The customer makes robot tooling and sells it through dealers to turning shops. They want a double gripper head for lathe tending: two sealed, air-driven, three-finger centring grippers on one robot wrist. One takes the finished part out and the other loads the blank, with the door opened once.

**Volume and cost:** 150 heads a year. Works cost at most 2,800 euro.

**Robot:** ISO 9409-1-50-4-M6 flange, 63 mm across. Dealers also fit other robots. Half a turn of the last axis must swap the grippers. The arm presses parts home along the spindle with up to 300 N, and its collision guard trips if that push twists the wrist by more than 10 N m.

**Room:** 320 x 320 x 210 mm with fingers open, without parts and tubes. The waiting part stays at least 80 mm behind the working fingertips. Mass at most 10 kg without parts.

**Parts:** up to 11 kg each, centre of mass up to 50 mm beyond the grip, 2 g in all. First job is an oily steel hub. Finished, it is held by a 66 mm neck, 24 mm long, with a 52 mm bore. The blank is held by its 99 mm barrel, free for 17 mm, behind a nose 50 mm across and 4 mm high. Lugs swing at 83 mm radius.

**Each gripper:**
- 2,100 N total grip at 6 bar, 8 bar maximum
- 10 mm travel per finger at 55 mm/s
- centring repeats within 0.05 mm
- on release, pushes the part onto the chuck stops with at least 80 N over 4 mm, on end faces up to 160 mm across

**Surroundings:** coolant and chips, IP67. Four 5 mm air tubes come from valves with check valves on the arm. A part must not drop if air fails. Position switches may be added later. A fitter must change one gripper with the head still on the robot.

**Shop:** turning, milling, grinding and assembly in house. Regular suppliers do castings, forgings, sheet metal, moulding, printing, springs, heat treatment and coatings.

The designer's answer:

## What the loads come to

An 11 kg part at 2 g pulls with 216 N. The push-off device adds its own force while the part is held. At 50 mm overhang the part also tilts the grip by 216 x 0.05 = 10.8 N m. With both grippers loaded, the parts hang about 164 mm beyond the robot flange. They and the head load it with about 85 N m; whether the robot's wrist may carry that has to be asked of the customer.

Oily steel on plain fingers has a friction of about 0.1, so 2,100 N of grip holds only 210 N. That is too little, so each finger gets a bonded diamond-coated pad, 10 mm across, with a friction of 0.4. Three pads hold 840 N.

## Where the waiting part goes

Side by side, both parts would stand level at the chuck, which breaks the 80 mm rule. Back to back, the flange sits beside the grippers, whose flanks alone are 49.5 mm from their axis. A 300 N push then twists the wrist by about 15 N m or more.

I set the grippers at 90 degrees, with the flange at 45 degrees to both. Each axis lies 98.5 mm from the seats' common corner. The robot face is 123 + 18 = 141 mm from that corner, which is 99.7 mm along each seat. The push therefore misses the flange centre by 1.2 mm. The waiting part's lugs stay 98.5 - 83 + 87 = about 102 mm behind the working fingertips.

## Force and stroke from one piston

A 45 degree wedge moves each jaw as far as the piston. With MoS2 paste at 0.08 friction, ramps and guides pass on about 0.77 of the force. A 63 mm bore gives 1,720 N at 6 bar and so 1,320 N of grip, which is too little. An 80 mm bore with an 18 mm rod gives 2,860 N, and 2,200 N before seal drag.

A 30 degree wedge would let the smaller bore do. It needs 17 mm of piston travel, in the cylinder and again in the hub's room, or some 15 mm more height. The jaws set the body's width either way, so 45 degrees stays.

The rod carries a case-hardened hub with three T-slots, which open and close the jaws positively. In closing, the hub pulls each jaw down with 950 N at radius 23, while the finger load tilts it the other way. The guide's reaction falls near radius 50, inside the guide's end at 54, so the jaw doesn't cock.

## Keeping coolant out

A rectangular jaw leaving the body needs a seal with corners. I split each jaw. Inside, a hardened steel base jaw runs on two ribs a side. Outside, a round stainless jaw of 29.85 mm passes through an X-ring. The arm is closed beyond its slot, so neither this seal nor the cover's O-ring crosses a joint.

Round jaws pump air: three move 21 cm3 a stroke, and the rod takes back 2.5. That 18.5 cm3 would draw coolant in past the seals. Both jaw cases therefore breathe into a sealed 0.7 l room inside the adapter, where the pressure changes by less than 30 mbar. A membrane vent in the corner recess evens out slow changes.

The same pockets serve the mass limit. The wedge would weigh about 5 kg solid.

## Letting go against the chuck

Three springs push a thin star out by 5 mm. At about 3.5 N/mm they give 37 N each when out and 55 N with a part held, or 112 to 166 N together. The star's hub is 60 mm across and passes inside the closed fingertips. Its arms reach 92 mm radius between the fingers, for wide parts. Each pin is guided over more than 26 mm, by a bronze bush and a land at its foot.

## Making 150 heads at the price

If a casting die cost 40,000 euro, 300 bodies would carry 133 euro each in the first year, and every bore would still need machining. So the cost limit rules out dedicated tooling:

- Adapter, bodies, caps and fingers are milled from bar, block or plate.
- Flange plate, air plate, pistons, bushes, pins and round jaws are turned.
- Covers and stars are laser-cut.
- Both grippers are identical, and only the fingers differ.
- Seals are catalogue rings in FKM.

The body is 7075-T6. Its hard-anodised surface is both cylinder and jaw guide, so no liners are needed. Hub and base jaws are 16MnCr5, hardened and ground where they run.

A separate flange plate suits the dealers, since another robot needs only another plate. Its M8 heads sit at 59 mm radius, outside the robot flange.

## Air without hoses at the chuck

Four fittings stand on one round plate on the adapter's side. Bores of 7 mm run across the adapter and meet 4.5 mm drillings from the seats. Gripper and air plate cover their mouths, so none needs a plug. At 55 mm/s the piston takes 276 cm3/s, which is 39 m/s in the tube's 3 mm bore. There is no cable. Each piston carries two magnets beside two switch grooves.

A closing spring would hold parts without air. It must replace (108 + 166) / 0.4 = 685 N of grip, or about 890 N at the piston, and would lengthen both cylinders. I leave it out and rely on the check valves.

## Putting it together, and taking a gripper off

The base jaws enter through the arms' 32 mm end bores and wait 17 mm out. The hub comes down between them to 14.8 mm above its place. The jaws go in until their hooks stop on its ramps, and pressing the hub home draws them in. Piston and cap follow from below, then the round jaws with their seals, the ejector pins and the cover.

The flange plate goes on the robot, the adapter on the plate, then the grippers. Six M4 screws hold each one, driven from the fingers' side. With the star off, a gripper comes away while the head stays on the robot.

## Check against the brief

- **Robot flange:** met, with four M6 screws on a 50 mm circle and a 31.5 mm spigot. Half a turn swaps the grippers.
- **Room:** met, 285 x 285 x 189 mm with fingers open.
- **Waiting part:** met, about 102 mm back.
- **Twist from the push:** met, 300 N x 1.2 mm = 0.4 N m.
- **Mass:** estimated at about 9 kg; to be weighed.
- **Payload:** missed. The pads' 840 N covers 216 + 166 = 382 N, but the tilting limit is estimated at 12 N m against 10.8; to be tested. With so little margin a part could fly out, so before release the hold must be made firm enough for 2 x 10.8 = 21.6 N m. It has to be worked out where the missing 9.6 N m come from, such as pads further apart along the grip or more closing force. The neck gives only 24 mm for it, and the blank's barrel 17.
- **Grip:** 2,100 N depends on the paste's friction; to be tested. The calculated 2,200 N leaves only 100 N for the seals' drag, which has to be worked out first.
- **8 bar:** tubes and fittings are rated for 10 bar. The strength of cylinder, jaws and screws isn't shown; it must be calculated before release, with about 1,020 N on each finger.
- **Travel:** met, 10 mm. The first job leaves 1.5 mm for closing.
- **Speed and repeatability:** to be tested.
- **Push-off:** met by calculation, 112 N or more over 5 mm, reaching 184 mm across.
- **IP67:** to be tested.
- **Air failure:** met for supply loss ahead of the check valves, for as long as the seals hold the pressure; that time is to be tested. Missed for a cut tube after them: the part drops, and the cell's guarding must allow for it. Before release each closing line needs a pilot-operated check valve on the head, with a hand vent for changing a gripper. Their place has to be worked out: the four fittings stand only 16 mm apart, and each valve also needs air from its gripper's opening line.
- **Switches:** grooves and magnets are there; the field is to be tested.
- **Gripper change:** met, by six M4 screws driven from the fingers' side. Air trapped by the check valves must be let out first, at the tubes' union nuts.
- **Cost:** not costed; a costing against the 2,800 euro is due before release. Stock material, no dedicated tooling and shared gripper pieces serve it.

Weak spots that stay open:
- The key between the two jaw halves has 0.02 mm a side, less than a milled pocket may scatter, so some will need fitting by hand until the pocket gets a closer tolerance or the key more play.
- The finger sleeves' bores leave 0.8 mm to the round jaw's outside, and 0.3 mm at its chamfered edge. Smaller sleeves, or screws set closer together, must thicken that wall.
- The fingers pass 0.5 mm above the cover, where chips can lodge and block them. They need a wider gap or a scraper.

Unbroken edges can cut a fitter's hands. The sharpest would be where the adapter's lightening bores open into the slanting seats, at 45 degrees, so a countersink square to the seat takes each of them off. The flange plate's dish and M8 screw bores are chamfered by 0.4 mm, and the outlines of covers and stars by 0.3 mm. A note on the drawings has every other edge of the flange plate and of the milled and laser-cut pieces broken by 0.2 mm, which the model doesn't show.

The model doesn't have the firmer hold yet, nor the check valves on the head and their hand vents.

design.py (build123d, millimetres) builds the pieces and their assembly, and ends with product, the parts list, where each made piece names the folder of its shop programs. Its other words: bodies: what moves as one, the first standing still; joins: how the copies of a body hold; joints: a tree, each at 0 in the pose drawn; after: joints that move first; holds_by: the pair that keeps a setting, or hand, or load; loose: taken away before the rest moves; flexible: thin and springy; stops: copies that meet at the end of a range; loops: pins that close a linkage; springs: their two ends; order: each copy with the way it comes from, and how far; show: about six seconds of the product at work; stands: false if it is held, hung or bolted down; mounted: what a wall, door or bench holds; along: threaded on before the wire is fixed; tube: a soft hose that may be pinched shut; prop: only held or worked on; hosted: borne by the machine named in part_of; part_of: the larger machine; yearly: how many are made in a year; spec: the ratings, loads, sizes and flows of such a product; drives: what moves each axis; tools: tool points with their payload. Part 1 of 2:

FILE: design.py
"""Double three-finger concentric gripper head: two sealed pneumatic grippers, 90 degrees apart, on one angle adapter."""

from math import atan2, cos, degrees, hypot, pi, radians, sin, sqrt

from build123d import *


ROOT2 = sqrt(2)
DOWN = (Align.CENTER, Align.CENTER, Align.MAX)
UP = (Align.CENTER, Align.CENTER, Align.MIN)

# ---- Standard parts
PITCH = {2.5: 0.45, 3: 0.5, 4: 0.7, 5: 0.8, 6: 1, 8: 1.25}
CLEARANCE = {2.5: 2.7, 3: 3.4, 4: 4.5, 5: 5.5, 6: 6.6, 8: 9}
CAP_HEAD = {4: (7, 3), 5: (8.5, 4), 6: (10, 5), 8: (13, 6)}  # ISO 4762: head, key
SUNK_HEAD = {2.5: (5.6, 1.5), 3: (6.72, 2), 8: (17.92, 5)}  # ISO 10642: head, key
LOW_HEAD_H, LOW_HEAD_KEY = 3.5, 3  # DIN 7984 M5
BUTTON_D, BUTTON_H, BUTTON_KEY = 5.7, 1.65, 2  # ISO 7380 M3
G18_D, G18_PITCH, G18_CORE = 9.728, 0.907, 8.8  # ISO 228 G1/8
CORD, GLAND = 1.5, 1.15  # face O-rings and the depth of their seats
GLAND_ROOM, GROOVE_W = 4, 2  # such a seat is this much wider than its ring's bore, and a groove so wide
DOWEL_GRIP, DOWEL_PLAY, DOWEL_ROOM = 0.02, 0.02, 0.1  # holes in which a dowel is pressed, locates, or locates the cap more loosely
LEAD_IN = 0.4
SHEET_EDGE = 0.3  # taken off the outlines of laser-cut pieces
# Bores that fit, dowel holes and threads are masked for anodising, and keep their sizes.
REAM_STOCK, REAM_PAST = 0.2, 0.5  # a reamed hole is drilled so much smaller and deeper

# ---- Adapter: z is the robot flange's axis, the origin the corner in which the two seats would meet
ADAPTER_W = 136
CORNER = 29  # cut off each seat
CORNER_Z = CORNER / ROOT2
BACK = 123
END_R = 118.5
ADAPTER_EDGE = 1
SEAT_OFFSET = 98.5  # corner to each gripper's axis
RECESS_D, RECESS_DEPTH, RECESS_EDGE = 30, 30, 2
LIGHT_D, LIGHT_AT = 22, (48, 51)  # four lightening bores along the flange's axis
LIGHT_END = 98
LIGHT_BREAK = 0.7  # a countersink square to the seat takes off each bore's sharp edge, and reaches so far beyond it
# Hollow, basin, sump, wells and shafts are one sealed, dry room of 0.7 l, into which both jaw cases breathe:
# the 18.5 cm3 that a stroke displaces change its pressure by 25 mbar.
HOLLOW_D, HOLLOW_FLOOR = 104, 98
BASIN_D, BASIN_Y, BASIN_FLOOR = 95, 4, 83  # deeper, clear of the air plate's threads
SUMP_L, SUMP_W, SUMP_Y, SUMP_FLOOR = 50, 23, 37, 33  # deeper still, beyond the air drillings
WELL_D, WELL_X, WELL_DEPTH, WELL_RING = 71, 6, 26, 73  # pocket under each gripper, and the O-ring round it
SHAFT_D, SHAFT_X, SHAFT_DEPTH = 60, 1, 41  # its deeper part, open to the hollow
VENT_D, VENT_PITCH, VENT_L, VENT_HEX, VENT_H = 12, 1.5, 6, 17, 7  # membrane screw in the recess, for slow changes of pressure
VENT_THREAD, VENT_CORE, VENT_BORE = 8.5, 11.5, 5
DUCT_D, CROSS_D, CROSS_PAST = 4.5, 7, 2  # air drillings from the seats, and from the air plate to just past them
NEAR_DUCT_R, BREATHER_DUCT_L = 42, 52
DOWEL_SLOT = 1  # the second dowel of each seat has so much room toward the first

# ---- Flange plate; its robot face is ISO 9409-1-50-4-M6
BOSS_D, BOSS_H, BOSS_EDGE = 136, 18, 0.5
SPIGOT_H, SPIGOT_PLAY, PILOT_PLAY = 3, 0.15, 0.04
DISH_D, DISH_FLOOR = 98, 8
ISO_CIRCLE, ISO_PILOT, ISO_PILOT_H, ISO_PIN, ISO_SCREW_L = 50, 31.5, 5, 6, 16
PILOT_BORE, PILOT_FLOOR = 20, 3
WASHER_D, WASHER_BORE, WASHER_T = 11, 6.7, 1  # bonded seals under the screws to the robot
TIE_R, TIE_BORE, TIE_SINK, TIE_L, TIE_THREAD = 59, 14, 8.5, 25, 17.5  # four M8 screws into the adapter
TIE_ANGLES = (45, 135, 225, 315)
CLOCK_PIN_L = 16

# ---- Air plate, fittings and tubes
AIR_AT = 49  # from each seat
AIR_D, AIR_EDGE, AIR_GAP = 62, 0.5, 0.5
AIR_T = 12
AIR_SCREW_CIRCLE = 49
AIR_SCREW_L, AIR_SCREW_THREAD = 20, 9.2
FITTING_R, FITTING_TURN = 11.5, 48
FITTING_HEX, FITTING_HEX_H, NUT_HEX, NUT_H, FITTING_H = 13, 12, 14, 10, 23
FITTING_THREAD, AIR_THREAD, AIR_CORE, TUBE_IN = 6, 7.5, 9, 12
TUBE_D, TUBE_BORE, TUBE_END = 5, 3, 107
PORT_RING, WIDE_RING = 8, 12  # bores of the O-rings under the air plate
NEAR_CROSS_AT, WIDE_RING_AT = (6, -13.5), (3.5, -13)  # the two short drillings lie beside their fittings, inside the wide rings

# ---- Gripper: z runs from the seat to the fingers, x along the first jaw; places are (along, across)
ARMS = (0, 120, 240)
FLANKS = LABEL_SIDE, PORT_SIDE, SENSOR_SIDE = (60, 180, 300)
CAP_T, ARM_Z, DECK_Z, DECK_TOP, TOP = 7, 23, 32.5, 44.5, 61
JAW_Z = (ARM_Z + TOP) / 2
FLANK_R, BASE_FLANK, DECK_FLANK = 49.5, 54, 74  # the three flanks, and their widths at base and deck
BASE_R, DECK_R, ROOT_R, VALLEY_R = 52, 58, 45.5, 33  # the guide housing falls back from the arms' roots to a valley
ARM_W, ARM_R, ARM_EDGE = 41, 71.5, 1.5
ARM_FILLET, UPPER_FILLET = 4.2, 9
EDGE_FROM, EDGE_RUN_OUT = 56.5, 2  # the rounding under each arm ends short of the cylinder block
FLUTE_D, FLUTE_R = 9.5, 51  # groove under each arm
SENSOR_D, SENSOR_AT = 8, (47.5, 11)
LABEL_L, LABEL_W, LABEL_Z, LABEL_DEPTH = 22, 9.5, 31.5, 0.5
PORT_ACROSS, PORT_A_Z, PORT_B_Z, PORT_MOUTH = 16, 19.5, 33, 11
PORT_THREAD, PORT_DEPTH, PLUG_L, PLUG_SINK, PLUG_KEY = 7.5, 9.5, 4.5, 1.5, 5
PURGE_ACROSS, PURGE_Z = 21, 38
PURGE_PLUG_L, PURGE_KEY, PURGE_THREAD, PURGE_DEPTH = 5, 2.5, 6.5, 27

# Cylinder
BORE, ROOF_Z, STROKE = 80, 31, 10
SHUT = 1.5  # stroke left when a part is gripped
CAP_SPIGOT, CAP_PLAY, CAP_DISH_D, CAP_DISH = 2, 0.2, 58, 5  # the dowels locate the cap; its spigot only backs the O-ring
PASSAGE_D, PASSAGE_AT = 3, (41.5, 19)  # from the face ports up to the side ports
PASSAGE_RING, PASSAGE_CORD, PASSAGE_SEAT, PASSAGE_GLAND = 3, 1, 5.6, 0.8
ROOF_HOLE_D, ROOF_HOLE_R, ROOF_HOLE_Z = 4, 33.5, 34  # from port B into the roof
BREATHER_AT, BREATHER_RING = (45, -9), 5  # from the jaw case down through the cap, on the third arm
FACE_B_RING, FACE_B_AT = 8, (40, -19)
FACE_A_RING, FACE_A_AT, INLET_AT = 12, (38, 18), (34, 16)  # face port A also opens straight into the cylinder
MOUNT_R, MOUNT_ACROSS = 44.4, (22, 7.5, 22)  # two M4 screws on each flank, sunk in the deck and driven from the jaws' side
MOUNT_L, MOUNT_THREAD, MOUNT_Z = 50, 11.5, 40
CAP_SCREW_AT, CAP_SCREW_L, CAP_SCREW_THREAD, CAP_SINK_D, CAP_SINK = (46, 18), 10, 9, 7.5, 4.3
DOWEL_D, DOWEL_L, DOWEL_IN, DOWEL_AT = 5, 20, 7, (47.5, 10)
PISTON_D, PISTON_T, PISTON_HUB, PISTON_STEP = 79.7, 12, 44, 0.5
PISTON_DISH_R, PISTON_DISH_W, PISTON_DISH = 29, 12, 5.5  # a ring that lightens it
SPANNER_D, SPANNER_R = 4, 16  # a pin spanner holds the magnets toward the sensor grooves while the piston is tightened
SEAL_BORE, SEAL_CORD, SEAL_ROOT, SEAL_W, SEAL_Z = 75.5, 2.5, 75.8, 3.3, 8.2
BAND_ROOT, BAND_W, BAND_Z, BAND_PLAY, BAND_GAP = 77, 2.5, 3.4, 0.06, 2
MAGNET_D, MAGNET_H, MAGNET_AT, MAGNET_PLAY = 8, 4, (31, 8), 0.1  # neodymium, like poles up, for switches in the sensor grooves
ROD_D, ROD_PLAY, ROD_SINK, ROD_SCREW_L, ROD_THREAD, ROD_RING = 18, 0.09, 4.5, 20, 15, 9  # pressing the bush in takes up 0.03 of the play
BUSH_D, BUSH_GRIP, BUSH_FLANGE, BUSH_FLANGE_T = 25, 0.04, 29, 2
BUSH_RELIEF_D, BUSH_RELIEF = 30, 2.3  # in the piston
ROD_CORD, ROD_GROOVE, ROD_GROOVE_W = 2, 21.3, 2.6
PISTON_Z = CAP_T + CAP_SPIGOT + SHUT

# Wedge hub and base jaws; the ramps lie at 45 degrees.
# Both are phosphated, the body's hard anodising is sealed with PTFE, and ramps and guides are greased for life with MoS2 paste.
SLOT_W, SLOT_Z, SLOT_END, SLOT_FILLET, CENTRE_D = 22, 35, 59.5, 4.2, 28  # the arm is closed beyond the slot's end
GUIDE_W, GUIDE_ZS, GUIDE_H, GUIDE_PLAY, JAW_W = 28, (38, 46), 3.5, 0.07, 21.2  # two ribs a side; the coats take up 0.04 of the play
HUB_W, HUB_H, HUB_R, HUB_FILLET, HUB_LIFT = 21, 14, 31.5, 5.5, 0.5
HUB_Z = SLOT_Z + HUB_LIFT + SHUT
ROD_L = HUB_Z - (PISTON_Z + PISTON_T - ROD_SINK)
ROD_SEAL_Z = (SLOT_Z - ROOF_Z - BUSH_FLANGE_T) / 2
RAMP_R = 23.5  # floor of the hub's T-slots at its underside
HOOK_W, HOOK_T, NECK_W, LIP_T, HOOK_PLAY, HOOK_SIDE = 13, 5, 7, 5, 0.03, 0.2
SHOULDER = HOOK_T + LIP_T + HOOK_SIDE
LIP_START, MOUTH_LEAD, HOOK_LEAD = 2, 0.6, (1.2, 1.8)  # the lips begin above the hub's underside; lead-ins of slot and hook
JAW_LOW, JAW_TOP, JAW_NOSE, JAW_END = 35.5, 53.5, 7.5, 56
ENTRY = JAW_TOP + 0.3 - LIP_START - HUB_Z  # with the hub so much higher, the hooks pass under its lips and stop on its ramps
JAW_WAIT = 17  # the base jaws stand so far out, in their guides, while the hub comes down to that height
SPUR_R, SPUR_Z, SPUR_FILLET = 49.5, 30.5, 4.2  # bears on the outer jaw below its screw, against the finger's moment
SPUR_ROOM_R, SPUR_ROOM_Z = 42.5, 30
RIB_W, RIBS = GUIDE_W - GUIDE_PLAY, [(z + GUIDE_PLAY / 2, z + GUIDE_H - GUIDE_PLAY / 2) for z in GUIDE_ZS]
RIB_LEAD, RIB_LEAD_L = 0.5, 2.5
KEY, KEY_H, KEY_PLAY, KEY_GAP = (20, 12), 2, 0.04, 0.2  # locates the outer jaw both ways and clocks it
KEY_CORNER, KEY_FILLET = 3.5, 3.2  # the key's chamfers end on the pocket's straight walls, clear of its round corners
# The jaws touch only on two pads, above and below the key: 6 kN keep them shut at 8 bar, and the class 12.9 screw gives 13 kN at 13 N m.
RELIEF_W, RELIEF = 15, 0.3
JAW_SCREW_L, JAW_THREAD, JAW_RING = 20, 12, 7  # the O-ring shuts the way along the screw

# Outer jaws, end plates and cover
RAM_D, RAM_EDGE = 29.85, 0.5
RAM_SINK, RAM_SINK_D = 6.5, 10.5  # for the central screw
RAM_ROOM_D, RAM_ROOM_R = 32, 54  # the base jaw goes in through this bore
PLATE_T, PLATE_BORE = 2.5, 30.6  # the plate only keeps the seal in, and clears the jaw
PLATE_SCREW_AT, PLATE_RELIEF_R, PLATE_RELIEF = (17.5, 16), 3.2, 1
PLATE_SCREW_L, PLATE_THREAD = 8, 7.5
BODY_R = ARM_R - PLATE_T
LIP_BORE, LIP_CORD, LIP_D, LIP_W = 29.82, 2.62, 34.4, 3  # X-ring AS568-123 and its seat in the body
BACKING_D, BACKING_BORE, BACKING_T = 34.3, 30.3, 1.2  # back-up ring behind it
COVER_RING, COVER_RING_OUT, COVER_RING_FILLET = 120, 2, 10  # O-ring in the body's top, so far outside the slots
COVER_T, COVER_R = 2.5, 68.5
COVER_SCREWS, COVER_SCREW_L, COVER_THREAD = ((33, 16.5), (62.5, 13.6)), 8, 6.3

# Fingers
FINGER_W, FINGER_IN, FINGER_OUT = 33, 74, 91
HEEL_Z, FINGER_UNDER, FINGER_TOP = 22.5, 64, 87
SLOPE_R, SLOPE_DROP = 63, 7.5
KNUCKLE_R, CROWN_R, HEEL_R, FINGER_EDGE, TIP_EDGE = 10, 30, 2, 1, 3
THROAT_R = 4.2
FINGER_SCREWS, FINGER_SINK_D, FINGER_SINK = (14, 16), 9, LOW_HEAD_H
FINGER_SCREW_L, FINGER_THREAD = 25, 13
SLEEVE_D, SLEEVE_BORE, SLEEVE_L, SLEEVE_SEAT = 7, 5.3, 3, 1.6
INSERT_D, INSERT_T, INSERT_PROUD, INSERT_PLAY, INSERT_Z = 10, 3, 0.3, 0.1, 81  # grip pads
RING_PIN_D, RING_PIN_R, RING_PIN_DEPTH = 3, 55.5, 8  # hole in the top face
STEP_Z, STEP_R = 75.5, 51  # the stepped fingers' seat
RAM_L = FINGER_IN - JAW_END

# Ejector
STAR_Z, STAR_T, STAR_R, STAR_W, STAR_HUB, STAR_FILLET = 68, 4, 92, 10, 60, 20
STAR_HOLE = 40
PIN_R, PIN_D = 25, 6
PIN_PLAY, PIN_SCREW_L, PIN_THREAD = 0.1, 10, 7
PIN_FLATS, PIN_FLATS_L = 5, 2  # a spanner holds the pin while the star is screwed on
EJECT, EJECT_BACK = 5, 1  # travel out and in
POCKET_D, POCKET_Z = 12, 33.5
# Each pin is guided over 26 mm or more: in its bush at the top, and by the land of its skirt at the bottom.
PIN_BUSH_D, PIN_BUSH_GRIP, PIN_BUSH_SEAT, PIN_BUSH_GAP = 12.6, 0.03, 2.5, 0.1  # the cover keeps the bush in
PIN_BUSH_NECK, PIN_BUSH_L, PIN_BUSH_HOLE = 10, 7.8, 10.5
WIPER_BORE, WIPER_CORD, WIPER_GROOVE, WIPER_W, WIPER_Z = 5.7, 1, 7.6, 1.4, 5  # O-ring in the bush
SKIRT_D, SKIRT_BORE, LAND_D, LAND_L, COLLAR_T = 11.7, 10, POCKET_D - 0.08, 4, 1.5
BLEED_D, BLEED_R = 1.5, 4  # lets the air through the collar
COLLAR_Z = TOP - PIN_BUSH_SEAT - EJECT - COLLAR_T
SPRING_D, SPRING_WIRE, SPRING_COILS, SPRING_FREE = 9.6, 1.2, 10, 34  # 37 N each when out, 55 N when in
SPRING_L = COLLAR_Z - POCKET_Z
SKIRT_L = SPRING_L - EJECT_BACK

# ---- The workpiece, a flanged hub: z runs from the end of its neck
NECK_D, NECK_BORE, NECK_L, NECK_EDGE = 66, 52, 24, 3
RIM_D, RIM_T, RIM_EDGE, CONE_D, CONE_H = 123, 16, 1, 112, 6
BARREL_D, PART_L = 99, 99
PART_BORE, PART_FLOOR, NOSE_D, NOSE_H = 30, 80, 50, 4
LUG_W, LUG_R, LUG_ROOT, LUG_Z, LUG_T, LUG_CORNER = 44, 80, 48, 61.5, 10, 3
PAD_R, PAD_T, PAD_CORNER, FLAT_R = 76, 8, 16, 44
STUD_D, STUD_R, STUD_Z, STUD_ANGLE = 26, 60, 69, 55
RIB_R, RIB_SIDE, RIB_END, RIB_ANGLE = 58, 20, 59, -120
PART_TURNS = (105, 240)
GRIP_Z = STAR_Z + STAR_T
TIP_R = NECK_D / 2 + INSERT_PROUD
HANG = GRIP_Z + PART_L + NOSE_H  # the seats' corner above the floor


def turned(place, angle):
    """A place (along, across) on the arm or flank at that angle, as x and y."""
    a = radians(angle)
    return (place[0] * cos(a) - place[1] * sin(a), place[0] * sin(a) + place[1] * cos(a))


def both(place):
    return [place, (place[0], -place[1])]


def thrice(places, angles=ARMS):
    return [turned(place, angle) for angle in angles for place in places]


def corners(x, y):
    return [(x, y), (-x, y), (-x, -y), (x, -y)]


def facing(angle, r, z):
    """The frame of a face at radius r that looks outward at that angle: x across, y along the gripper."""
    return Location(Plane((*turned((r, 0), angle), z), x_dir=(*turned((0, 1), angle), 0), z_dir=(*turned((1, 0), angle), 0)))


def level(z, down=False):
    return Pos(0, 0, z) * Rot(180 * down, 0, 0)


def under(places, z):
    """Frames at these places on a face at height z that looks down."""
    return [Pos(x, y) * level(z, down=True) for x, y in places]


def above(places, z):
    return [Pos(x, y, z) for x, y in places]


MOUNT_HOLES = [turned(place, angle) for angle, across in zip(FLANKS, MOUNT_ACROSS) for place in both((MOUNT_R, across))]
CAP_HOLES = thrice([CAP_SCREW_AT])
LIGHT_HOLES = corners(*LIGHT_AT)
LIGHT_MOUTHS = both((ROOT2 * (LIGHT_AT[0] + LIGHT_D / 2) - SEAT_OFFSET + LIGHT_BREAK - LIGHT_D / 2, LIGHT_AT[1]))  # on each seat
DOWEL_HOLES = LONG_DOWEL, ROUND_DOWEL = thrice([DOWEL_AT], ARMS[:2])
DOWEL_LINE = degrees(atan2(ROUND_DOWEL[1] - LONG_DOWEL[1], ROUND_DOWEL[0] - LONG_DOWEL[0]))
SENSOR_HOLES = thrice(both(SENSOR_AT), [SENSOR_SIDE])
MAGNET_HOLES = thrice(both(MAGNET_AT), [SENSOR_SIDE])
PASSAGES = PASSAGE_A, PASSAGE_B = thrice(both(PASSAGE_AT), [PORT_SIDE])
FACE_A, FACE_B, INLET, ROOF_HOLE = thrice([FACE_A_AT, FACE_B_AT, INLET_AT, (ROOF_HOLE_R, -PORT_ACROSS)], [PORT_SIDE])
BREATHER = turned(BREATHER_AT, ARMS[2])
PIN_HOLES = thrice([(PIN_R, 0)], FLANKS)
COVER_HOLES = thrice([place for at in COVER_SCREWS for place in both(at)])
PLATE_HOLES = corners(*PLATE_SCREW_AT)
FINGER_HOLES = corners(FINGER_SCREWS[0] / 2, FINGER_SCREWS[1] / 2)
SLEEVE_HOLES = FINGER_HOLES[::2]
TIE_HOLES = thrice([(TIE_R, 0)], TIE_ANGLES)
ISO_HOLES = thrice([(ISO_CIRCLE / 2, 0)], TIE_ANGLES)
CLOCK_HOLE, ISO_PIN_HOLE = (0, TIE_R), (ISO_CIRCLE / 2, 0)
SPANNER_HOLES = thrice([(SPANNER_R, 0), (-SPANNER_R, 0)], [SENSOR_SIDE])
AIR_HOLES = thrice([(AIR_SCREW_CIRCLE / 2, 0)], TIE_ANGLES)
FITTING_HOLES = thrice([(FITTING_R, 0)], (0, 90, 180, 270))
SIDE_PORTS = [facing(PORT_SIDE, FLANK_R, z) * Pos(across, 0) for across, z in ((PORT_ACROSS, PORT_A_Z), (-PORT_ACROSS, PORT_B_Z))]
PURGE_PORT = facing(PORT_SIDE, FLANK_R, PURGE_Z) * Pos(PURGE_ACROSS, 0)

# The seats and the air plate's face, in the adapter's frame; half a turn swaps the seats
SEATS = [Rot(0, 0, turn) * Location(Plane((SEAT_OFFSET / ROOT2, 0, SEAT_OFFSET / ROOT2), x_dir=(1, 0, 1), z_dir=(1, 0, -1))) for turn in (0, 180)]
AIR_FACE = Location(Plane((0, -ADAPTER_W / 2, AIR_AT * ROOT2), x_dir=(1, 0, 1), z_dir=(0, -1, 0)))
VENT_PORT = level(CORNER_Z + RECESS_DEPTH, down=True)
# Each fitting's drilling runs across the adapter as far as its face port: lower A, side B, side A, lower B
CROSS_HOLES = [*FITTING_HOLES[:2], NEAR_CROSS_AT[::-1], NEAR_CROSS_AT]
CROSS_DEPTHS = [ADAPTER_W / 2 + y + CROSS_PAST for y in (FACE_A_AT[1], PASSAGE_AT[1], -FACE_A_AT[1], -PASSAGE_AT[1])]
WIDE_RINGS = [WIDE_RING_AT[::-1], WIDE_RING_AT]
# Drillings square to each seat, as place and depth: the far face port's, the near one's, and the breather's
DUCTS = [
    [((AIR_AT + FITTING_R - SEAT_OFFSET, far[1]), AIR_AT), ((-NEAR_DUCT_R, near[1]), AIR_AT + NEAR_CROSS_AT[1]), (BREATHER, BREATHER_DUCT_L)]
    for far, near in ((FACE_A, FACE_B), (FACE_B, FACE_A))
]


def core_depth(d, thread):
    return round(thread + 2 * PITCH[d], 1)


def hole(places, d, depth):
    with Locations(*places):
        Cylinder(d / 2, depth, align=DOWN, mode=Mode.SUBTRACT)


def cone(places, d, down_to):
    """A 90 degree countersink or lead-in."""
    with Locations(*places):
        Cone(down_to / 2, d / 2, (d - down_to) / 2, align=DOWN, mode=Mode.SUBTRACT)


def tapped(places, d, thread):
    hole(places, d, thread)
    hole(places, d - PITCH[d], core_depth(d, thread))


def lead_in(places, d, size=LEAD_IN):
    cone(places, d + 2 * size, d - size)


def vertices_at(sketch, places):
    return [v for v in sketch.vertices() if any(hypot(v.X - x, v.Y - y) < 0.01 for x, y in places)]


def armed(half, radius=0, root=0):
    """A three-armed outline from the corners of one side of an arm, outermost first; the corner numbered root is rounded."""
    with BuildSketch() as outline:
        Polygon(*thrice([(r, -t) for r, t in half[::-1]] + [(r, t) for r, t in half if abs(t - r * sqrt(3)) > 0.01]), align=None)
        if radius:
            fillet(vertices_at(outline, thrice(both(half[root]))), radius)
    return outline.sketch


def star_of(width, r, radius=0):
    return armed([(r, width / 2), (width / 2 / sqrt(3), width / 2)], radius, 1)


def flank_corner(width):
    return turned((FLANK_R, -width / 2), LABEL_SIDE)


def base_outline():
    with BuildSketch() as outline:
        add(armed([(BASE_R, ARM_W / 2), flank_corner(BASE_FLANK)]))
        with PolarLocations(FLUTE_R + FLUTE_D / 2, 3):
            SlotCenterToCenter(FLUTE_D, FLUTE_D, mode=Mode.SUBTRACT)
    return outline.sketch


def arm_outline():
    return armed([(BODY_R, ARM_W / 2), (BASE_R, ARM_W / 2), flank_corner(BASE_FLANK)], ARM_FILLET, 1)


def deck_outline():
    return armed([(BODY_R, ARM_W / 2), (DECK_R, ARM_W / 2), flank_corner(DECK_FLANK)], ARM_FILLET, 1)


def upper_outline(r=BODY_R, inset=0):
    root, valley = (ROOT_R, ARM_W / 2 - inset), turned((VALLEY_R - inset, 0), LABEL_SIDE)
    with BuildSketch() as outline:
        add(armed([(r, root[1]), root, valley]))
        fillet(vertices_at(outline, thrice([*both(root), valley])), UPPER_FILLET)
    return outline.sketch


def cover_outline():
    with BuildSketch() as outline:
        add(upper_outline(COVER_R, ARM_EDGE))
        fillet(vertices_at(outline, thrice(both((COVER_R, ARM_W / 2 - ARM_EDGE)))), ARM_EDGE)
    return outline.sketch


def slot_outline(out=0, root=0):
    """The three slots from above, or a line so far outside them."""
    with BuildSketch() as outline:
        add(star_of(SLOT_W + 2 * out, SLOT_END + out, root))
        fillet(vertices_at(outline, thrice(both((SLOT_END + out, SLOT_W / 2 + out)))), SLOT_FILLET + out)
    return outline.sketch


def cover_ring_line(out=0):
    return slot_outline(COVER_RING_OUT + out, COVER_RING_FILLET - out)


def spur_room():
    with BuildSketch() as room:
        with Locations(((SPUR_ROOM_R + SLOT_END) / 2, 0)):
            RectangleRounded(SLOT_END - SPUR_ROOM_R, SLOT_W, SLOT_FILLET)
    return room.sketch


def edge_rounding():
    """What is taken off the lower edge of an arm, from its run-out along +x."""
    reach = EDGE_RUN_OUT + ARM_EDGE
    with BuildPart() as cut:
        with BuildSketch(Plane.YZ) as section:
            Rectangle(2 * reach, ARM_EDGE, align=(Align.CENTER, Align.MIN))
            with Locations((reach, ARM_EDGE), (-reach, ARM_EDGE)):
                Circle(ARM_EDGE, mode=Mode.SUBTRACT)
        extrude(amount=ARM_R - EDGE_FROM)
        revolve(split(section.sketch, Plane.XZ, mode=Mode.PRIVATE).faces(), Axis.Z)
    return cut.part


def dowel_slot():
    with BuildSketch() as slot:
        with Locations(LONG_DOWEL):
            SlotCenterToCenter(DOWEL_SLOT, DOWEL_D + DOWEL_PLAY, rotation=DOWEL_LINE)
    return slot.sketch


def key_outline(stock=0):
    with BuildSketch() as key:
        Rectangle(*(size - KEY_PLAY + 2 * stock for size in KEY))
        chamfer(key.vertices(), KEY_CORNER + 2 * stock)
    return key.sketch


def key_pocket():
    with BuildSketch() as pocket:
        RectangleRounded(*KEY, KEY_FILLET)
    return pocket.sketch


def wedge_profile():
    """The adapter from the side: x runs from seat to seat, y along the flange's axis."""
    with BuildSketch() as profile:
        Polygon((CORNER_Z, CORNER_Z), (BACK, BACK), (-BACK, BACK), (-CORNER_Z, CORNER_Z), align=None)
    return profile.sketch


def sump_outline():
    with BuildSketch() as outline:
        with Locations((0, SUMP_Y)):
            SlotOverall(SUMP_L, SUMP_W)
    return outline.sketch


def finger_profile():
    """The finger from the side: x is the radius, y runs along the gripper."""
    slope, knuckle = (SLOPE_R, FINGER_TOP), (FINGER_OUT, FINGER_TOP - SLOPE_DROP)
    heel, throat = [(FINGER_IN, HEEL_Z), (FINGER_OUT, HEEL_Z)], (FINGER_IN, FINGER_UNDER)
    with BuildSketch() as profile:
        Polygon(*heel, knuckle, slope, (TIP_R, FINGER_TOP), (TIP_R, FINGER_UNDER), throat, align=None)
        for places, radius in (([knuckle], KNUCKLE_R), ([slope], CROWN_R), ([throat], THROAT_R), (heel, HEEL_R)):
            fillet(vertices_at(profile, places), radius)
    return profile.sketch


def ramp(depth):
    """Radius plus height, on the 45 degree plane that lies so far outside the floor of the hub's T-slots."""
    return RAMP_R + HUB_Z + depth * ROOT2


def jaw_profile(depth, end=JAW_END):
    """The corners of a base jaw's side from that ramp outward."""
    k = ramp(depth)
    nose = [(k - JAW_TOP, JAW_TOP)] if k - JAW_TOP >= JAW_NOSE else [(JAW_NOSE, JAW_TOP), (JAW_NOSE, k - JAW_NOSE)]
    return [(k - JAW_LOW, JAW_LOW), (end, JAW_LOW), (end, JAW_TOP), *nose]


def jaw_side(depth, end=JAW_END):
    """The same with the spur."""
    toe, _, *top = jaw_profile(depth, end=end)
    with BuildSketch() as side:
        Polygon(toe, (SPUR_R, JAW_LOW), (SPUR_R, SPUR_Z), (end, SPUR_Z), *top, align=None)
        fillet(vertices_at(side, [(SPUR_R, JAW_LOW)]), SPUR_FILLET)
    return side.sketch


def hook_back(stock=0):
    """The flank of a hook that the hub's lips pull on, from below, and its lead-in."""
    k, (run, rise) = ramp(HOOK_T - HOOK_PLAY), HOOK_LEAD
    bend = JAW_TOP - rise * (1 + stock * ROOT2 / run)
    return [*[(k + stock * ROOT2 - z, z) for z in (JAW_LOW, bend)], (k - JAW_TOP - run, JAW_TOP)]


def hook_profile():
    heel, _, _, *nose = jaw_profile(HOOK_PLAY)
    return [heel, *hook_back(), *nose]


def rib_back(top, stock=0):
    """The upper face of a guide rib, from the jaw's end, and its lead-in."""
    tip = ramp(SHOULDER) - top
    bend = tip + RIB_LEAD_L + stock * (RIB_LEAD_L - RIB_LEAD) / RIB_LEAD
    return [(JAW_END, top + stock), (bend, top + stock), (tip + RIB_LEAD, top - RIB_LEAD)]


def rib_profile(low, top):
    return [(ramp(SHOULDER) - low, low), (JAW_END, low), *rib_back(top)]


def ramp_frame(angle=0):
    """In the hub: on the outer ramp of that arm, half-way up; z looks out of the ramp and x runs down it."""
    r = RAMP_R + (HOOK_T + LIP_T) * ROOT2 - HUB_H / 2
    return Rot(0, 0, angle) * Pos(r, 0, HUB_H / 2) * Rot(0, 45, 0)


MOUTH_X = (HUB_H - 2 * LIP_START) / ROOT2 - LIP_T  # the square end of each arm, in that frame


def slot_flank(width):
    """One flank of a hub's T-slot in that frame, from the top, and its lead-in."""
    return [(-2 * HUB_H, width / 2), (MOUTH_X - MOUTH_LEAD, width / 2), (MOUTH_X, width / 2 + MOUTH_LEAD)]


# ---------------------------------------------------------------- made pieces


def make_adapter():
    with BuildPart() as adapter:
        extrude(Plane.XZ * wedge_profile(), amount=ADAPTER_W / 2, both=True)
        sides = adapter.faces().sort_by(Axis.Y)
        chamfer(sides[0].edges() + sides[-1].edges(), ADAPTER_EDGE)
        with BuildSketch(Plane.XZ):
            Polygon((0, 0), (END_R, 0), (END_R, BACK - ADAPTER_EDGE), (END_R - ADAPTER_EDGE, BACK), (0, BACK), align=None)
        revolve(axis=Axis.Z, mode=Mode.INTERSECT)

        hole(under([(0, 0)], CORNER_Z), RECESS_D, RECESS_DEPTH)
        lead_in(under([(0, 0)], CORNER_Z), RECESS_D, RECESS_EDGE)
        hole(under(LIGHT_HOLES, 0), LIGHT_D, LIGHT_END)
        tapped(above(TIE_HOLES, BACK), 8, TIE_THREAD)
        hole(above([CLOCK_HOLE], BACK), ISO_PIN - DOWEL_GRIP, CLOCK_PIN_L / 2)

        # The breathing room and its vent
        hole([level(BACK)], HOLLOW_D, BACK - HOLLOW_FLOOR)
        hole([level(BACK)], HOLLOW_D + GLAND_ROOM, GLAND)
        lead_in([level(BACK - GLAND)], HOLLOW_D)
        hole([(0, BASIN_Y, BACK)], BASIN_D, BACK - BASIN_FLOOR)
        extrude(level(SUMP_FLOOR) * sump_outline(), amount=BACK, dir=(0, 0, 1), mode=Mode.SUBTRACT)
        hole([VENT_PORT], VENT_D, VENT_THREAD)
        hole([VENT_PORT], VENT_D - VENT_PITCH, VENT_CORE)
        hole([VENT_PORT], VENT_BORE, BACK)

        # The seats
        for seat, ducts in zip(SEATS, DUCTS):
            hole([seat * Pos(WELL_X, 0)], WELL_D, WELL_DEPTH)
            hole([seat * Pos(SHAFT_X, 0)], SHAFT_D, SHAFT_DEPTH)
            cone([seat * Pos(*place) for place in LIGHT_MOUTHS], LIGHT_D, LIGHT_D - 4)
            with BuildSketch(Plane(seat * Pos(WELL_X, 0))):
                Circle(WELL_RING / 2 + GROOVE_W)
                Circle(WELL_RING / 2, mode=Mode.SUBTRACT)
            extrude(amount=-GLAND, mode=Mode.SUBTRACT)
            hole([seat * Pos(*ROUND_DOWEL)], DOWEL_D + DOWEL_PLAY, DOWEL_IN)
            with BuildSketch(Plane(seat)):
                add(dowel_slot())
            extrude(amount=-DOWEL_IN, mode=Mode.SUBTRACT)
            lead_in([seat * Pos(*ROUND_DOWEL)], DOWEL_D)
            cone([seat * Pos(*LONG_DOWEL)], DOWEL_D + DOWEL_SLOT + LEAD_IN, DOWEL_D - LEAD_IN)
            tapped([seat * at for at in above(MOUNT_HOLES, 0)], 4, MOUNT_THREAD)
            for place, depth in ducts:
                hole([seat * Pos(*place)], DUCT_D, depth)

        hole([AIR_FACE], AIR_D + 2 * AIR_GAP, AIR_T)
        lead_in([AIR_FACE], AIR_D + 2 * AIR_GAP)
        tapped([AIR_FACE * at for at in above(AIR_HOLES, -AIR_T)], 4, AIR_SCREW_THREAD)
        for place, depth in zip(CROSS_HOLES, CROSS_DEPTHS):
            hole([AIR_FACE * Pos(*place)], CROSS_D, depth)
    return adapter.part


def make_flange_plate():
    with BuildPart() as plate:
        Cylinder(BOSS_D / 2, BOSS_H, align=UP)
        chamfer(plate.edges().filter_by(GeomType.CIRCLE), BOSS_EDGE)
        Cylinder((HOLLOW_D - SPIGOT_PLAY) / 2, SPIGOT_H, align=DOWN)
        Cylinder((ISO_PILOT - PILOT_PLAY) / 2, BOSS_H + ISO_PILOT_H, align=UP)
        ends = plate.edges().group_by(Axis.Z)
        chamfer(ends[0] + ends[-1], BOSS_EDGE)
        hole([level(BOSS_H - DISH_FLOOR)], DISH_D, BOSS_H)
        hole([level(BOSS_H + ISO_PILOT_H - PILOT_FLOOR)], PILOT_BORE, BOSS_H)
        hole(above(ISO_HOLES, BOSS_H), CLEARANCE[6], DISH_FLOOR)
        hole(above([ISO_PIN_HOLE], BOSS_H), ISO_PIN - DOWEL_GRIP, DISH_FLOOR)
        hole(above([CLOCK_HOLE], BOSS_H), ISO_PIN + DOWEL_PLAY, BOSS_H)
        hole(above(TIE_HOLES, BOSS_H), CLEARANCE[8], BOSS_H)
        hole(above(TIE_HOLES, BOSS_H), TIE_BORE, TIE_SINK)
        lead_in(above(TIE_HOLES, BOSS_H), TIE_BORE)
        lead_in(under([(0, 0)], -SPIGOT_H), DISH_D)
    return plate.part


def make_air_plate():
    with BuildPart() as plate:
        Cylinder(AIR_D / 2, AIR_T, align=DOWN)
        chamfer(plate.edges().filter_by(GeomType.CIRCLE), AIR_EDGE)
        hole(AIR_HOLES, CLEARANCE[4], AIR_T)
        hole(FITTING_HOLES, G18_D, AIR_THREAD)
        hole(FITTING_HOLES, G18_CORE, AIR_CORE)
        hole(FITTING_HOLES, DUCT_D, AIR_T)
        hole(under(FITTING_HOLES[:2], -AIR_T), PORT_RING + GLAND_ROOM, GLAND)
        hole(under(WIDE_RINGS, -AIR_T), WIDE_RING + GLAND_ROOM, GLAND)
    return plate.part


def make_body():
    with BuildPart() as body:
        for outline, low, high in ((base_outline(), CAP_T, ARM_Z), (arm_outline(), ARM_Z, DECK_Z), (deck_outline(), DECK_Z, DECK_TOP), (upper_outline(), DECK_TOP, TOP)):
            extrude(level(low) * outline, amount=high - low, dir=(0, 0, 1))
        rim = body.faces().sort_by(Axis.Z)[-1].edges()
        fillet([edge for edge in rim if hypot(edge.center().X, edge.center().Y) < BODY_R - 1], ARM_EDGE)
        with Locations(*[Rot(0, 0, angle) * at for angle in ARMS for at in above(both((EDGE_FROM, ARM_W / 2 + EDGE_RUN_OUT)), ARM_Z)]):
            add(edge_rounding(), mode=Mode.SUBTRACT)
        hole(above(SENSOR_HOLES, DECK_TOP), SENSOR_D, DECK_TOP)
        with BuildSketch(Plane(facing(LABEL_SIDE, FLANK_R, LABEL_Z))):
            SlotOverall(LABEL_L, LABEL_W)
        extrude(amount=-LABEL_DEPTH, mode=Mode.SUBTRACT)

        # Cylinder
        base = under([(0, 0)], CAP_T)
        hole(base, BORE, ROOF_Z - CAP_T)
        hole(base, BORE + GLAND_ROOM, GLAND)
        lead_in(under([(0, 0)], CAP_T + GLAND), BORE)
        hole(base, BUSH_D, SLOT_Z - CAP_T)
        hole(above(MOUNT_HOLES, DECK_TOP), CLEARANCE[4], DECK_TOP)
        hole(above(MOUNT_HOLES, DECK_TOP), CAP_SINK_D, DECK_TOP - MOUNT_Z)
        tapped(under(CAP_HOLES, CAP_T), 4, CAP_SCREW_THREAD)
        hole(under(DOWEL_HOLES, CAP_T), DOWEL_D - DOWEL_GRIP, DOWEL_IN)
        lead_in(under(DOWEL_HOLES, CAP_T), DOWEL_D)

        # Air: A opens the jaws, B closes them
        for port, passage in zip(SIDE_PORTS, PASSAGES):
            hole([port], G18_D, PORT_THREAD)
            hole([port], G18_CORE, PORT_DEPTH)
            cone([port], PORT_MOUTH, G18_CORE)
            hole(under([passage], 0), PASSAGE_D, port.position.Z)
        hole([SIDE_PORTS[1] * Pos(0, ROOF_HOLE_Z - PORT_B_Z)], PASSAGE_D, FLANK_R - ROOF_HOLE_R)
        hole(under([ROOF_HOLE], ROOF_Z), ROOF_HOLE_D, ROOF_HOLE_Z + PASSAGE_D / 2 - ROOF_Z)
        tapped([PURGE_PORT], 5, PURGE_THREAD)
        hole([PURGE_PORT], PASSAGE_D, PURGE_DEPTH)
        hole(under([BREATHER], 0), PASSAGE_D, SPUR_ROOM_Z)

        # T-slots and the rooms of the outer jaws
        extrude(level(SLOT_Z) * slot_outline(), amount=TOP, dir=(0, 0, 1), mode=Mode.SUBTRACT)
        for z in GUIDE_ZS:
            extrude(level(z) * star_of(GUIDE_W, SLOT_END), amount=GUIDE_H, dir=(0, 0, 1), mode=Mode.SUBTRACT)
        for angle in ARMS:
            extrude(Rot(0, 0, angle) * level(SPUR_ROOM_Z) * spur_room(), amount=SLOT_Z - SPUR_ROOM_Z, dir=(0, 0, 1), mode=Mode.SUBTRACT)
        hole([level(TOP)], CENTRE_D, TOP - SLOT_Z)
        ends = [facing(angle, BODY_R, JAW_Z) for angle in ARMS]
        hole(ends, RAM_ROOM_D, BODY_R - RAM_ROOM_R)
        hole(ends, LIP_D, LIP_W + BACKING_T)
        lead_in(ends, LIP_D)
        tapped([end * Pos(*place) for end in ends for place in PLATE_HOLES], 3, PLATE_THREAD)

        # The cover's face and the ejector's pockets
        with BuildSketch(Plane.XY.offset(TOP)):
            add(cover_ring_line(GROOVE_W / 2))
            add(cover_ring_line(-GROOVE_W / 2), mode=Mode.SUBTRACT)
        extrude(amount=-GLAND, mode=Mode.SUBTRACT)
        tapped(above(COVER_HOLES, TOP), 2.5, COVER_THREAD)
        hole(above(PIN_HOLES, TOP), POCKET_D, TOP - POCKET_Z)
        hole(above(PIN_HOLES, TOP), PIN_BUSH_D, PIN_BUSH_SEAT)
        lead_in(above(PIN_HOLES, TOP), PIN_BUSH_D, 0.3)
    return body.part


def make_cylinder_cap():
    with BuildPart() as cap:
        extrude(base_outline(), amount=CAP_T, dir=(0, 0, 1))
        Cylinder((BORE - CAP_PLAY) / 2, CAP_T + CAP_SPIGOT, align=UP)
        chamfer(cap.edges().group_by(Axis.Z)[-1], 0.3)
        hole(under([(0, 0)], 0), CAP_DISH_D, CAP_DISH)
        hole(above(SENSOR_HOLES, CAP_T), SENSOR_D, CAP_T)
        hole(above(MOUNT_HOLES, CAP_T), CLEARANCE[4], CAP_T)
        hole(above(DOWEL_HOLES, CAP_T), DOWEL_D + DOWEL_ROOM, CAP_T)
        hole(above(CAP_HOLES, CAP_T), CLEARANCE[4], CAP_T)
        hole(under(CAP_HOLES, 0), CAP_SINK_D, CAP_SINK)
        hole(under([*PASSAGES, INLET, BREATHER], 0), PASSAGE_D, CAP_T + CAP_SPIGOT)
        hole(above([*PASSAGES, BREATHER], CAP_T), PASSAGE_SEAT, PASSAGE_GLAND)
        hole(under([FACE_A], 0), FACE_A_RING + GLAND_ROOM, GLAND)
        hole(under([FACE_B], 0), FACE_B_RING + GLAND_ROOM, GLAND)
        hole(under([BREATHER], 0), BREATHER_RING + GLAND_ROOM, GLAND)
    return cap.part


def make_piston():
    with BuildPart() as piston:
        with Locations((0, 0, PISTON_STEP)):
            Cylinder(PISTON_D / 2, PISTON_T - 2 * PISTON_STEP, align=UP)
        chamfer(piston.edges().filter_by(GeomType.CIRCLE), 0.3)
        Cylinder(PISTON_HUB / 2, PISTON_T, align=UP)
        with BuildSketch(Plane.XZ):
            for root, width, z in ((SEAL_ROOT, SEAL_W, SEAL_Z), (BAND_ROOT, BAND_W + 0.1, BAND_Z)):
                with Locations((root / 2, z)):
                    Rectangle(PISTON_D - root, width, align=(Align.MIN, Align.CENTER))
        revolve(axis=Axis.Z, mode=Mode.SUBTRACT)
        with BuildSketch():
            Circle(PISTON_DISH_R + PISTON_DISH_W / 2)
            Circle(PISTON_DISH_R - PISTON_DISH_W / 2, mode=Mode.SUBTRACT)
        extrude(amount=PISTON_DISH, mode=Mode.SUBTRACT)
        hole([level(PISTON_T)], BUSH_RELIEF_D, BUSH_RELIEF)
        hole([level(PISTON_T)], ROD_D, ROD_SINK)
        hole([level(PISTON_T)], ROD_RING + GLAND_ROOM, ROD_SINK + GLAND)
        hole([level(PISTON_T)], CLEARANCE[8], PISTON_T)
        cone(under([(0, 0)], 0), SUNK_HEAD[8][0] + 0.4, CLEARANCE[8])
        hole(above(MAGNET_HOLES, PISTON_T - PISTON_STEP), MAGNET_D + MAGNET_PLAY, MAGNET_H + MAGNET_PLAY)
        hole(under(SPANNER_HOLES, 0), SPANNER_D, SPANNER_D)
    return piston.part


def make_rod_bush():
    with BuildPart() as bush:
        Cylinder((BUSH_D + BUSH_GRIP) / 2, SLOT_Z - ROOF_Z, align=UP)
        chamfer(bush.edges().group_by(Axis.Z)[-1], 0.4)
        Cylinder(BUSH_FLANGE / 2, BUSH_FLANGE_T, align=DOWN)
        hole([level(SLOT_Z - ROOF_Z)], ROD_D, SLOT_Z)
        lead_in([level(SLOT_Z - ROOF_Z)], ROD_D, 0.3)
        hole([level(ROD_SEAL_Z + ROD_GROOVE_W / 2)], ROD_GROOVE, ROD_GROOVE_W)
    return bush.part


def make_wedge_hub():
    with BuildPart() as hub:
        extrude(star_of(HUB_W, HUB_R, HUB_FILLET), amount=HUB_H, dir=(0, 0, 1))
        for frame in map(ramp_frame, ARMS):
            with Locations(frame):
                Box(2 * HUB_H, HUB_W + 1, HUB_H, align=UP, mode=Mode.SUBTRACT)
            with Locations(frame * Pos(MOUTH_X, 0)):
                Box(HUB_H, HUB_W + 1, 2 * HUB_H, align=(Align.MIN, Align.CENTER, Align.CENTER), mode=Mode.SUBTRACT)
            for width, top, depth in ((NECK_W, 0, LIP_T), (HOOK_W, -LIP_T, HOOK_T)):
                flank = [*slot_flank(width), (HUB_H, width / 2 + MOUTH_LEAD)]
                with BuildSketch(Plane(frame * level(top))):
                    Polygon(*[(x, -y) for x, y in flank], *flank[::-1], align=None)
                extrude(amount=-depth, mode=Mode.SUBTRACT)
        Cylinder((ROD_D - ROD_PLAY) / 2, ROD_L, align=DOWN)
        chamfer(hub.edges().group_by(Axis.Z)[0], 0.6)
        tapped(under([(0, 0)], -ROD_L), 8, ROD_THREAD)
    return hub.part


def make_base_jaw():
    with BuildPart() as jaw:
        extrude(Plane.XZ * jaw_side(SHOULDER), amount=JAW_W / 2, both=True)
        for profile, width in (
            *[(rib_profile(*rib), RIB_W) for rib in RIBS],
            (jaw_profile(HOOK_PLAY), NECK_W - 2 * HOOK_SIDE),
            (hook_profile(), HOOK_W - 2 * HOOK_SIDE),
        ):
            with BuildSketch(Plane.XZ):
                Polygon(*profile, align=None)
            extrude(amount=width / 2, both=True)
        with Locations(*[Pos(x, y, JAW_Z) * Rot(0, 45, 0) for x, y in both((ramp(SHOULDER) - JAW_Z, RIB_W / 2))]):
            Box(JAW_END, RIB_LEAD * ROOT2, RIB_LEAD * ROOT2, rotation=(45, 0, 0), mode=Mode.SUBTRACT)
        extrude(facing(0, JAW_END, JAW_Z) * key_outline(), amount=KEY_H, dir=(1, 0, 0))
        tapped([facing(0, JAW_END + KEY_H, JAW_Z)], 6, JAW_THREAD)
    return jaw.part

def make_outer_jaw():
    with BuildPart() as jaw:
        Cylinder(RAM_D / 2, RAM_L, align=DOWN)
        chamfer(jaw.edges().filter_by(GeomType.CIRCLE), RAM_EDGE)
        hole([(0, 0)], CLEARANCE[6], RAM_L)
        hole([(0, 0)], RAM_SINK_D, RAM_SINK)
        tapped(FINGER_HOLES, 5, FINGER_THREAD)
        hole(SLEEVE_HOLES, SLEEVE_D, SLEEVE_SEAT)
        with Locations((0, 0, -RAM_L)):
            Box(RAM_D + 1, RELIEF_W, RELIEF, align=UP, mode=Mode.SUBTRACT)
        extrude(level(-RAM_L) * key_pocket(), amount=KEY_H + KEY_GAP, dir=(0, 0, 1), mode=Mode.SUBTRACT)
        mouth = jaw.edges().filter_by_position(Axis.Z, RELIEF - RAM_L - 0.01, RELIEF - RAM_L + 0.01)
        chamfer([edge for edge in mouth if abs(edge.center().X) <= KEY[0] / 2 + 0.01 and abs(edge.center().Y) <= KEY[1] / 2 + 0.01], LEAD_IN)
        hole(under([(0, 0)], KEY_H - RAM_L), JAW_RING + GLAND_ROOM, GLAND)
    return jaw.part


def make_end_plate():
    with BuildPart() as plate:
        with BuildSketch():
            RectangleRounded(ARM_W, TOP - ARM_Z, ARM_EDGE)
        extrude(amount=PLATE_T)
        with BuildSketch(Plane.XY.offset(PLATE_T)):
            with Locations(*corners(*(v + PLATE_RELIEF_R for v in PLATE_SCREW_AT))):
                RectangleRounded(4 * PLATE_RELIEF_R, 4 * PLATE_RELIEF_R, PLATE_RELIEF_R)
        extrude(amount=-PLATE_RELIEF, mode=Mode.SUBTRACT)
        hole(above(PLATE_HOLES, PLATE_T), CLEARANCE[3], PLATE_T)
        hole([level(PLATE_T)], PLATE_BORE, PLATE_T)
        lead_in([level(PLATE_T)], PLATE_BORE)
    return plate.part


def make_cover():
    with BuildPart() as cover:
        extrude(cover_outline(), amount=COVER_T, dir=(0, 0, 1))
        chamfer(cover.edges().group_by(Axis.Z)[-1], SHEET_EDGE)
        hole(above(PIN_HOLES, COVER_T), PIN_BUSH_HOLE, COVER_T)
        hole(above(COVER_HOLES, COVER_T), CLEARANCE[2.5], COVER_T)
        cone(above(COVER_HOLES, COVER_T), SUNK_HEAD[2.5][0], CLEARANCE[2.5])
    return cover.part


def make_finger(stepped=False):
    """Grips the workpiece's neck with its tip."""
    with BuildPart() as finger:
        extrude(Plane.XZ * finger_profile(), amount=FINGER_W / 2, both=True)
        sides = finger.faces().sort_by(Axis.Y)
        fillet(sides[0].edges() + sides[-1].edges(), FINGER_EDGE)
        with BuildSketch():
            with Locations(*both((TIP_R, FINGER_W / 2))):
                Rectangle(TIP_EDGE * ROOT2, TIP_EDGE * ROOT2, rotation=45)
        extrude(amount=FINGER_TOP, mode=Mode.SUBTRACT)
        outside = [facing(0, FINGER_OUT, JAW_Z) * Pos(*place) for place in FINGER_HOLES]
        hole(outside, CLEARANCE[5], FINGER_OUT - FINGER_IN)
        hole(outside, FINGER_SINK_D, FINGER_SINK)
        seats = [facing(0, FINGER_IN, JAW_Z) * at for at in under(SLEEVE_HOLES, 0)]
        hole(seats, SLEEVE_D, SLEEVE_SEAT)
        hole(seats, SLEEVE_D - REAM_STOCK, SLEEVE_SEAT + REAM_PAST)
        hole([(RING_PIN_R, 0, FINGER_TOP)], RING_PIN_D, RING_PIN_DEPTH)
        if stepped:
            hole([(BARREL_D / 2 + INSERT_PROUD - STEP_R, 0, FINGER_TOP)], 2 * STEP_R, FINGER_TOP - STEP_Z)
            with Locations(*above(both((0, FINGER_W / 2)), FINGER_TOP)):
                Box(2 * FINGER_OUT, TIP_EDGE * ROOT2, TIP_EDGE * ROOT2, rotation=(45, 0, 0), mode=Mode.SUBTRACT)
        hole([facing(0, (BARREL_D if stepped else NECK_D) / 2 + INSERT_T, INSERT_Z)], INSERT_D + INSERT_PLAY, INSERT_T)
    return finger.part


def make_stepped_finger():
    """Grips the workpiece's barrel in its step."""
    return make_finger(stepped=True)


def make_ejector_star():
    with BuildPart() as star:
        with BuildSketch() as outline:
            Circle(STAR_HUB / 2)
            with PolarLocations(STAR_R / 2, 3, start_angle=LABEL_SIDE):
                Rectangle(STAR_R, STAR_W)
            fillet(vertices_at(outline, thrice(both((sqrt(STAR_HUB**2 - STAR_W**2) / 2, STAR_W / 2)), FLANKS)), STAR_FILLET)
            fillet(vertices_at(outline, thrice(both((STAR_R, STAR_W / 2)), FLANKS)), 1)
            Circle(STAR_HOLE / 2, mode=Mode.SUBTRACT)
        extrude(amount=STAR_T)
        ends = star.edges().group_by(Axis.Z)
        chamfer(ends[0] + ends[-1], SHEET_EDGE)
        hole(above(PIN_HOLES, STAR_T), CLEARANCE[3], STAR_T)
        cone(above(PIN_HOLES, STAR_T), SUNK_HEAD[3][0] + 0.4, CLEARANCE[3])
    return star.part


def make_ejector_pin():
    with BuildPart() as pin:
        Cylinder((PIN_D - PIN_PLAY) / 2, STAR_Z - COLLAR_Z, align=UP)
        chamfer(pin.edges().group_by(Axis.Z)[-1], 0.3)
        with Locations((0, 0, -SKIRT_L)):
            Cylinder(SKIRT_D / 2, SKIRT_L + COLLAR_T, align=UP)
            Cylinder(LAND_D / 2, LAND_L, align=UP)
        chamfer(pin.edges().group_by(Axis.Z)[0], 0.3)
        hole([(0, 0)], SKIRT_BORE, SKIRT_L)
        hole([(0, BLEED_R, COLLAR_T)], BLEED_D, COLLAR_T)
        with Locations(*above(both((0, (PIN_FLATS + PIN_D) / 2)), STAR_Z - COLLAR_Z)):
            Box(PIN_D, PIN_D, PIN_FLATS_L, align=DOWN, mode=Mode.SUBTRACT)
        tapped([level(STAR_Z - COLLAR_Z)], 3, PIN_THREAD)
    return pin.part


def make_ejector_bush():
    with BuildPart() as bush:
        Cylinder((PIN_BUSH_D + PIN_BUSH_GRIP) / 2, PIN_BUSH_SEAT - PIN_BUSH_GAP, align=UP)
        Cylinder(PIN_BUSH_NECK / 2, PIN_BUSH_L, align=UP)
        chamfer(bush.edges().group_by(Axis.Z)[-1], LEAD_IN)
        hole([level(PIN_BUSH_L)], PIN_D, PIN_BUSH_L)
        hole([level(WIPER_Z + WIPER_W / 2)], WIPER_GROOVE, WIPER_W)
    return bush.part


def make_ejector_spring():
    return ring(SPRING_D, SPRING_D - 2 * SPRING_WIRE, SPRING_L)


# ---------------------------------------------------------------- bought pieces


def ring(outer, inner, length):
    with BuildPart() as part:
        Cylinder(outer / 2, length, align=UP)
        hole([level(length)], inner, length)
    return part.part


def hexagon(flats, low, high, mode=Mode.ADD):
    with BuildSketch(Plane.XY.offset(low)) as section:
        RegularPolygon(flats / 2, 6, major_radius=False)
    extrude(section.sketch, amount=high - low, mode=mode)


def make_cap_screw(d, length, low=False):
    head, key, high = (CAP_HEAD[d][0], LOW_HEAD_KEY, LOW_HEAD_H) if low else (*CAP_HEAD[d], d)
    with BuildPart() as screw:
        Cylinder(head / 2, high, align=UP)
        chamfer(screw.edges().group_by(Axis.Z)[-1], high / 12)
        Cylinder(d / 2, length, align=DOWN)
        chamfer(screw.edges().group_by(Axis.Z)[0], d / 10)
        hexagon(key, 0.45 * high, high, Mode.SUBTRACT)
    return screw.part


def make_sunk_screw(d, length):
    head, key = SUNK_HEAD[d]
    with BuildPart() as screw:
        Cylinder(d / 2, length, align=DOWN)
        chamfer(screw.edges().group_by(Axis.Z)[0], d / 10)
        Cone(d / 2, head / 2, (head - d) / 2, align=DOWN)
        hexagon(key, -0.44 * d, 0, Mode.SUBTRACT)
    return screw.part


def make_plate_screw():
    with BuildPart() as screw:
        with BuildSketch(Plane.XZ):
            with BuildLine():
                Polyline((1.2, BUTTON_H), (0, BUTTON_H), (0, -PLATE_SCREW_L), (1.2, -PLATE_SCREW_L), (1.5, 0.3 - PLATE_SCREW_L), (1.5, 0), (BUTTON_D / 2, 0), (BUTTON_D / 2, 0.25))
                RadiusArc((1.2, BUTTON_H), (BUTTON_D / 2, 0.25), BUTTON_D / 2)
            make_face()
        revolve(axis=Axis.Z)
        hexagon(BUTTON_KEY, 0.6, BUTTON_H, Mode.SUBTRACT)
    return screw.part


def make_pin(d, length, edge=0.5):
    with BuildPart() as pin:
        Cylinder(d / 2, length, align=UP)
        chamfer(pin.edges().filter_by(GeomType.CIRCLE), edge)
    return pin.part


def make_o_ring(bore, cord):
    with BuildPart() as part:
        Torus((bore + cord) / 2, cord / 2)
    return part.part


def make_cover_ring():  # as it lies in its groove
    line = cover_ring_line().wires()[0]
    with BuildPart() as seal:
        with BuildSketch(Plane(line @ 0, z_dir=line % 0)):
            Circle(CORD / 2)
        sweep(path=line)
    return seal.part


def make_jaw_seal():  # two lips on the jaw and two in the groove
    with BuildPart() as seal:
        with BuildSketch(Plane.XZ):
            with Locations(((LIP_BORE + LIP_CORD) / 2, 0)):
                RectangleRounded(LIP_CORD, LIP_CORD, LIP_CORD / 6)
                with PolarLocations(2 * LIP_CORD / 3, 4):
                    Circle(LIP_CORD / 3.5, mode=Mode.SUBTRACT)
        revolve(axis=Axis.Z)
    return seal.part


def make_wear_band():
    with BuildPart() as band:
        add(ring(BORE - BAND_PLAY, BAND_ROOT, BAND_W))
        Box(BORE, BAND_GAP, BAND_W, align=(Align.MIN, Align.CENTER, Align.MIN), mode=Mode.SUBTRACT)
    return band.part


def make_port_plug():
    with BuildPart() as plug:
        Cylinder(G18_D / 2, PLUG_L, align=DOWN)
        chamfer(plug.edges().filter_by(GeomType.CIRCLE), 0.5)
        hexagon(PLUG_KEY, -3, 0, Mode.SUBTRACT)
    return plug.part


def make_purge_plug():
    with BuildPart() as plug:
        Cylinder(5 / 2, PURGE_PLUG_L, align=DOWN)
        chamfer(plug.edges().filter_by(GeomType.CIRCLE), 0.3)
        hexagon(PURGE_KEY, -3, 0, Mode.SUBTRACT)
    return plug.part


def make_vent():  # its membrane lies under the head
    with BuildPart() as vent:
        Cylinder(VENT_D / 2, VENT_L, align=DOWN)
        chamfer(vent.edges().group_by(Axis.Z)[0], 0.8)
        hexagon(VENT_HEX, 0, VENT_H)
        hole([(0, 0)], VENT_BORE, VENT_L)
    return vent.part


def make_fitting():
    with BuildPart() as fitting:
        Cylinder(G18_D / 2, FITTING_THREAD, align=DOWN)
        chamfer(fitting.edges().group_by(Axis.Z)[0], 0.5)
        Cylinder(G18_D / 2, FITTING_H, align=UP)
        Cylinder(FITTING_HEX / 2, 2, align=UP)
        hexagon(FITTING_HEX, 2, FITTING_HEX_H)
        hexagon(NUT_HEX, FITTING_H - NUT_H, FITTING_H)
        hole([level(FITTING_H)], TUBE_D, TUBE_IN)
        hexagon(TUBE_BORE, -FITTING_THREAD, FITTING_H, Mode.SUBTRACT)
    return fitting.part
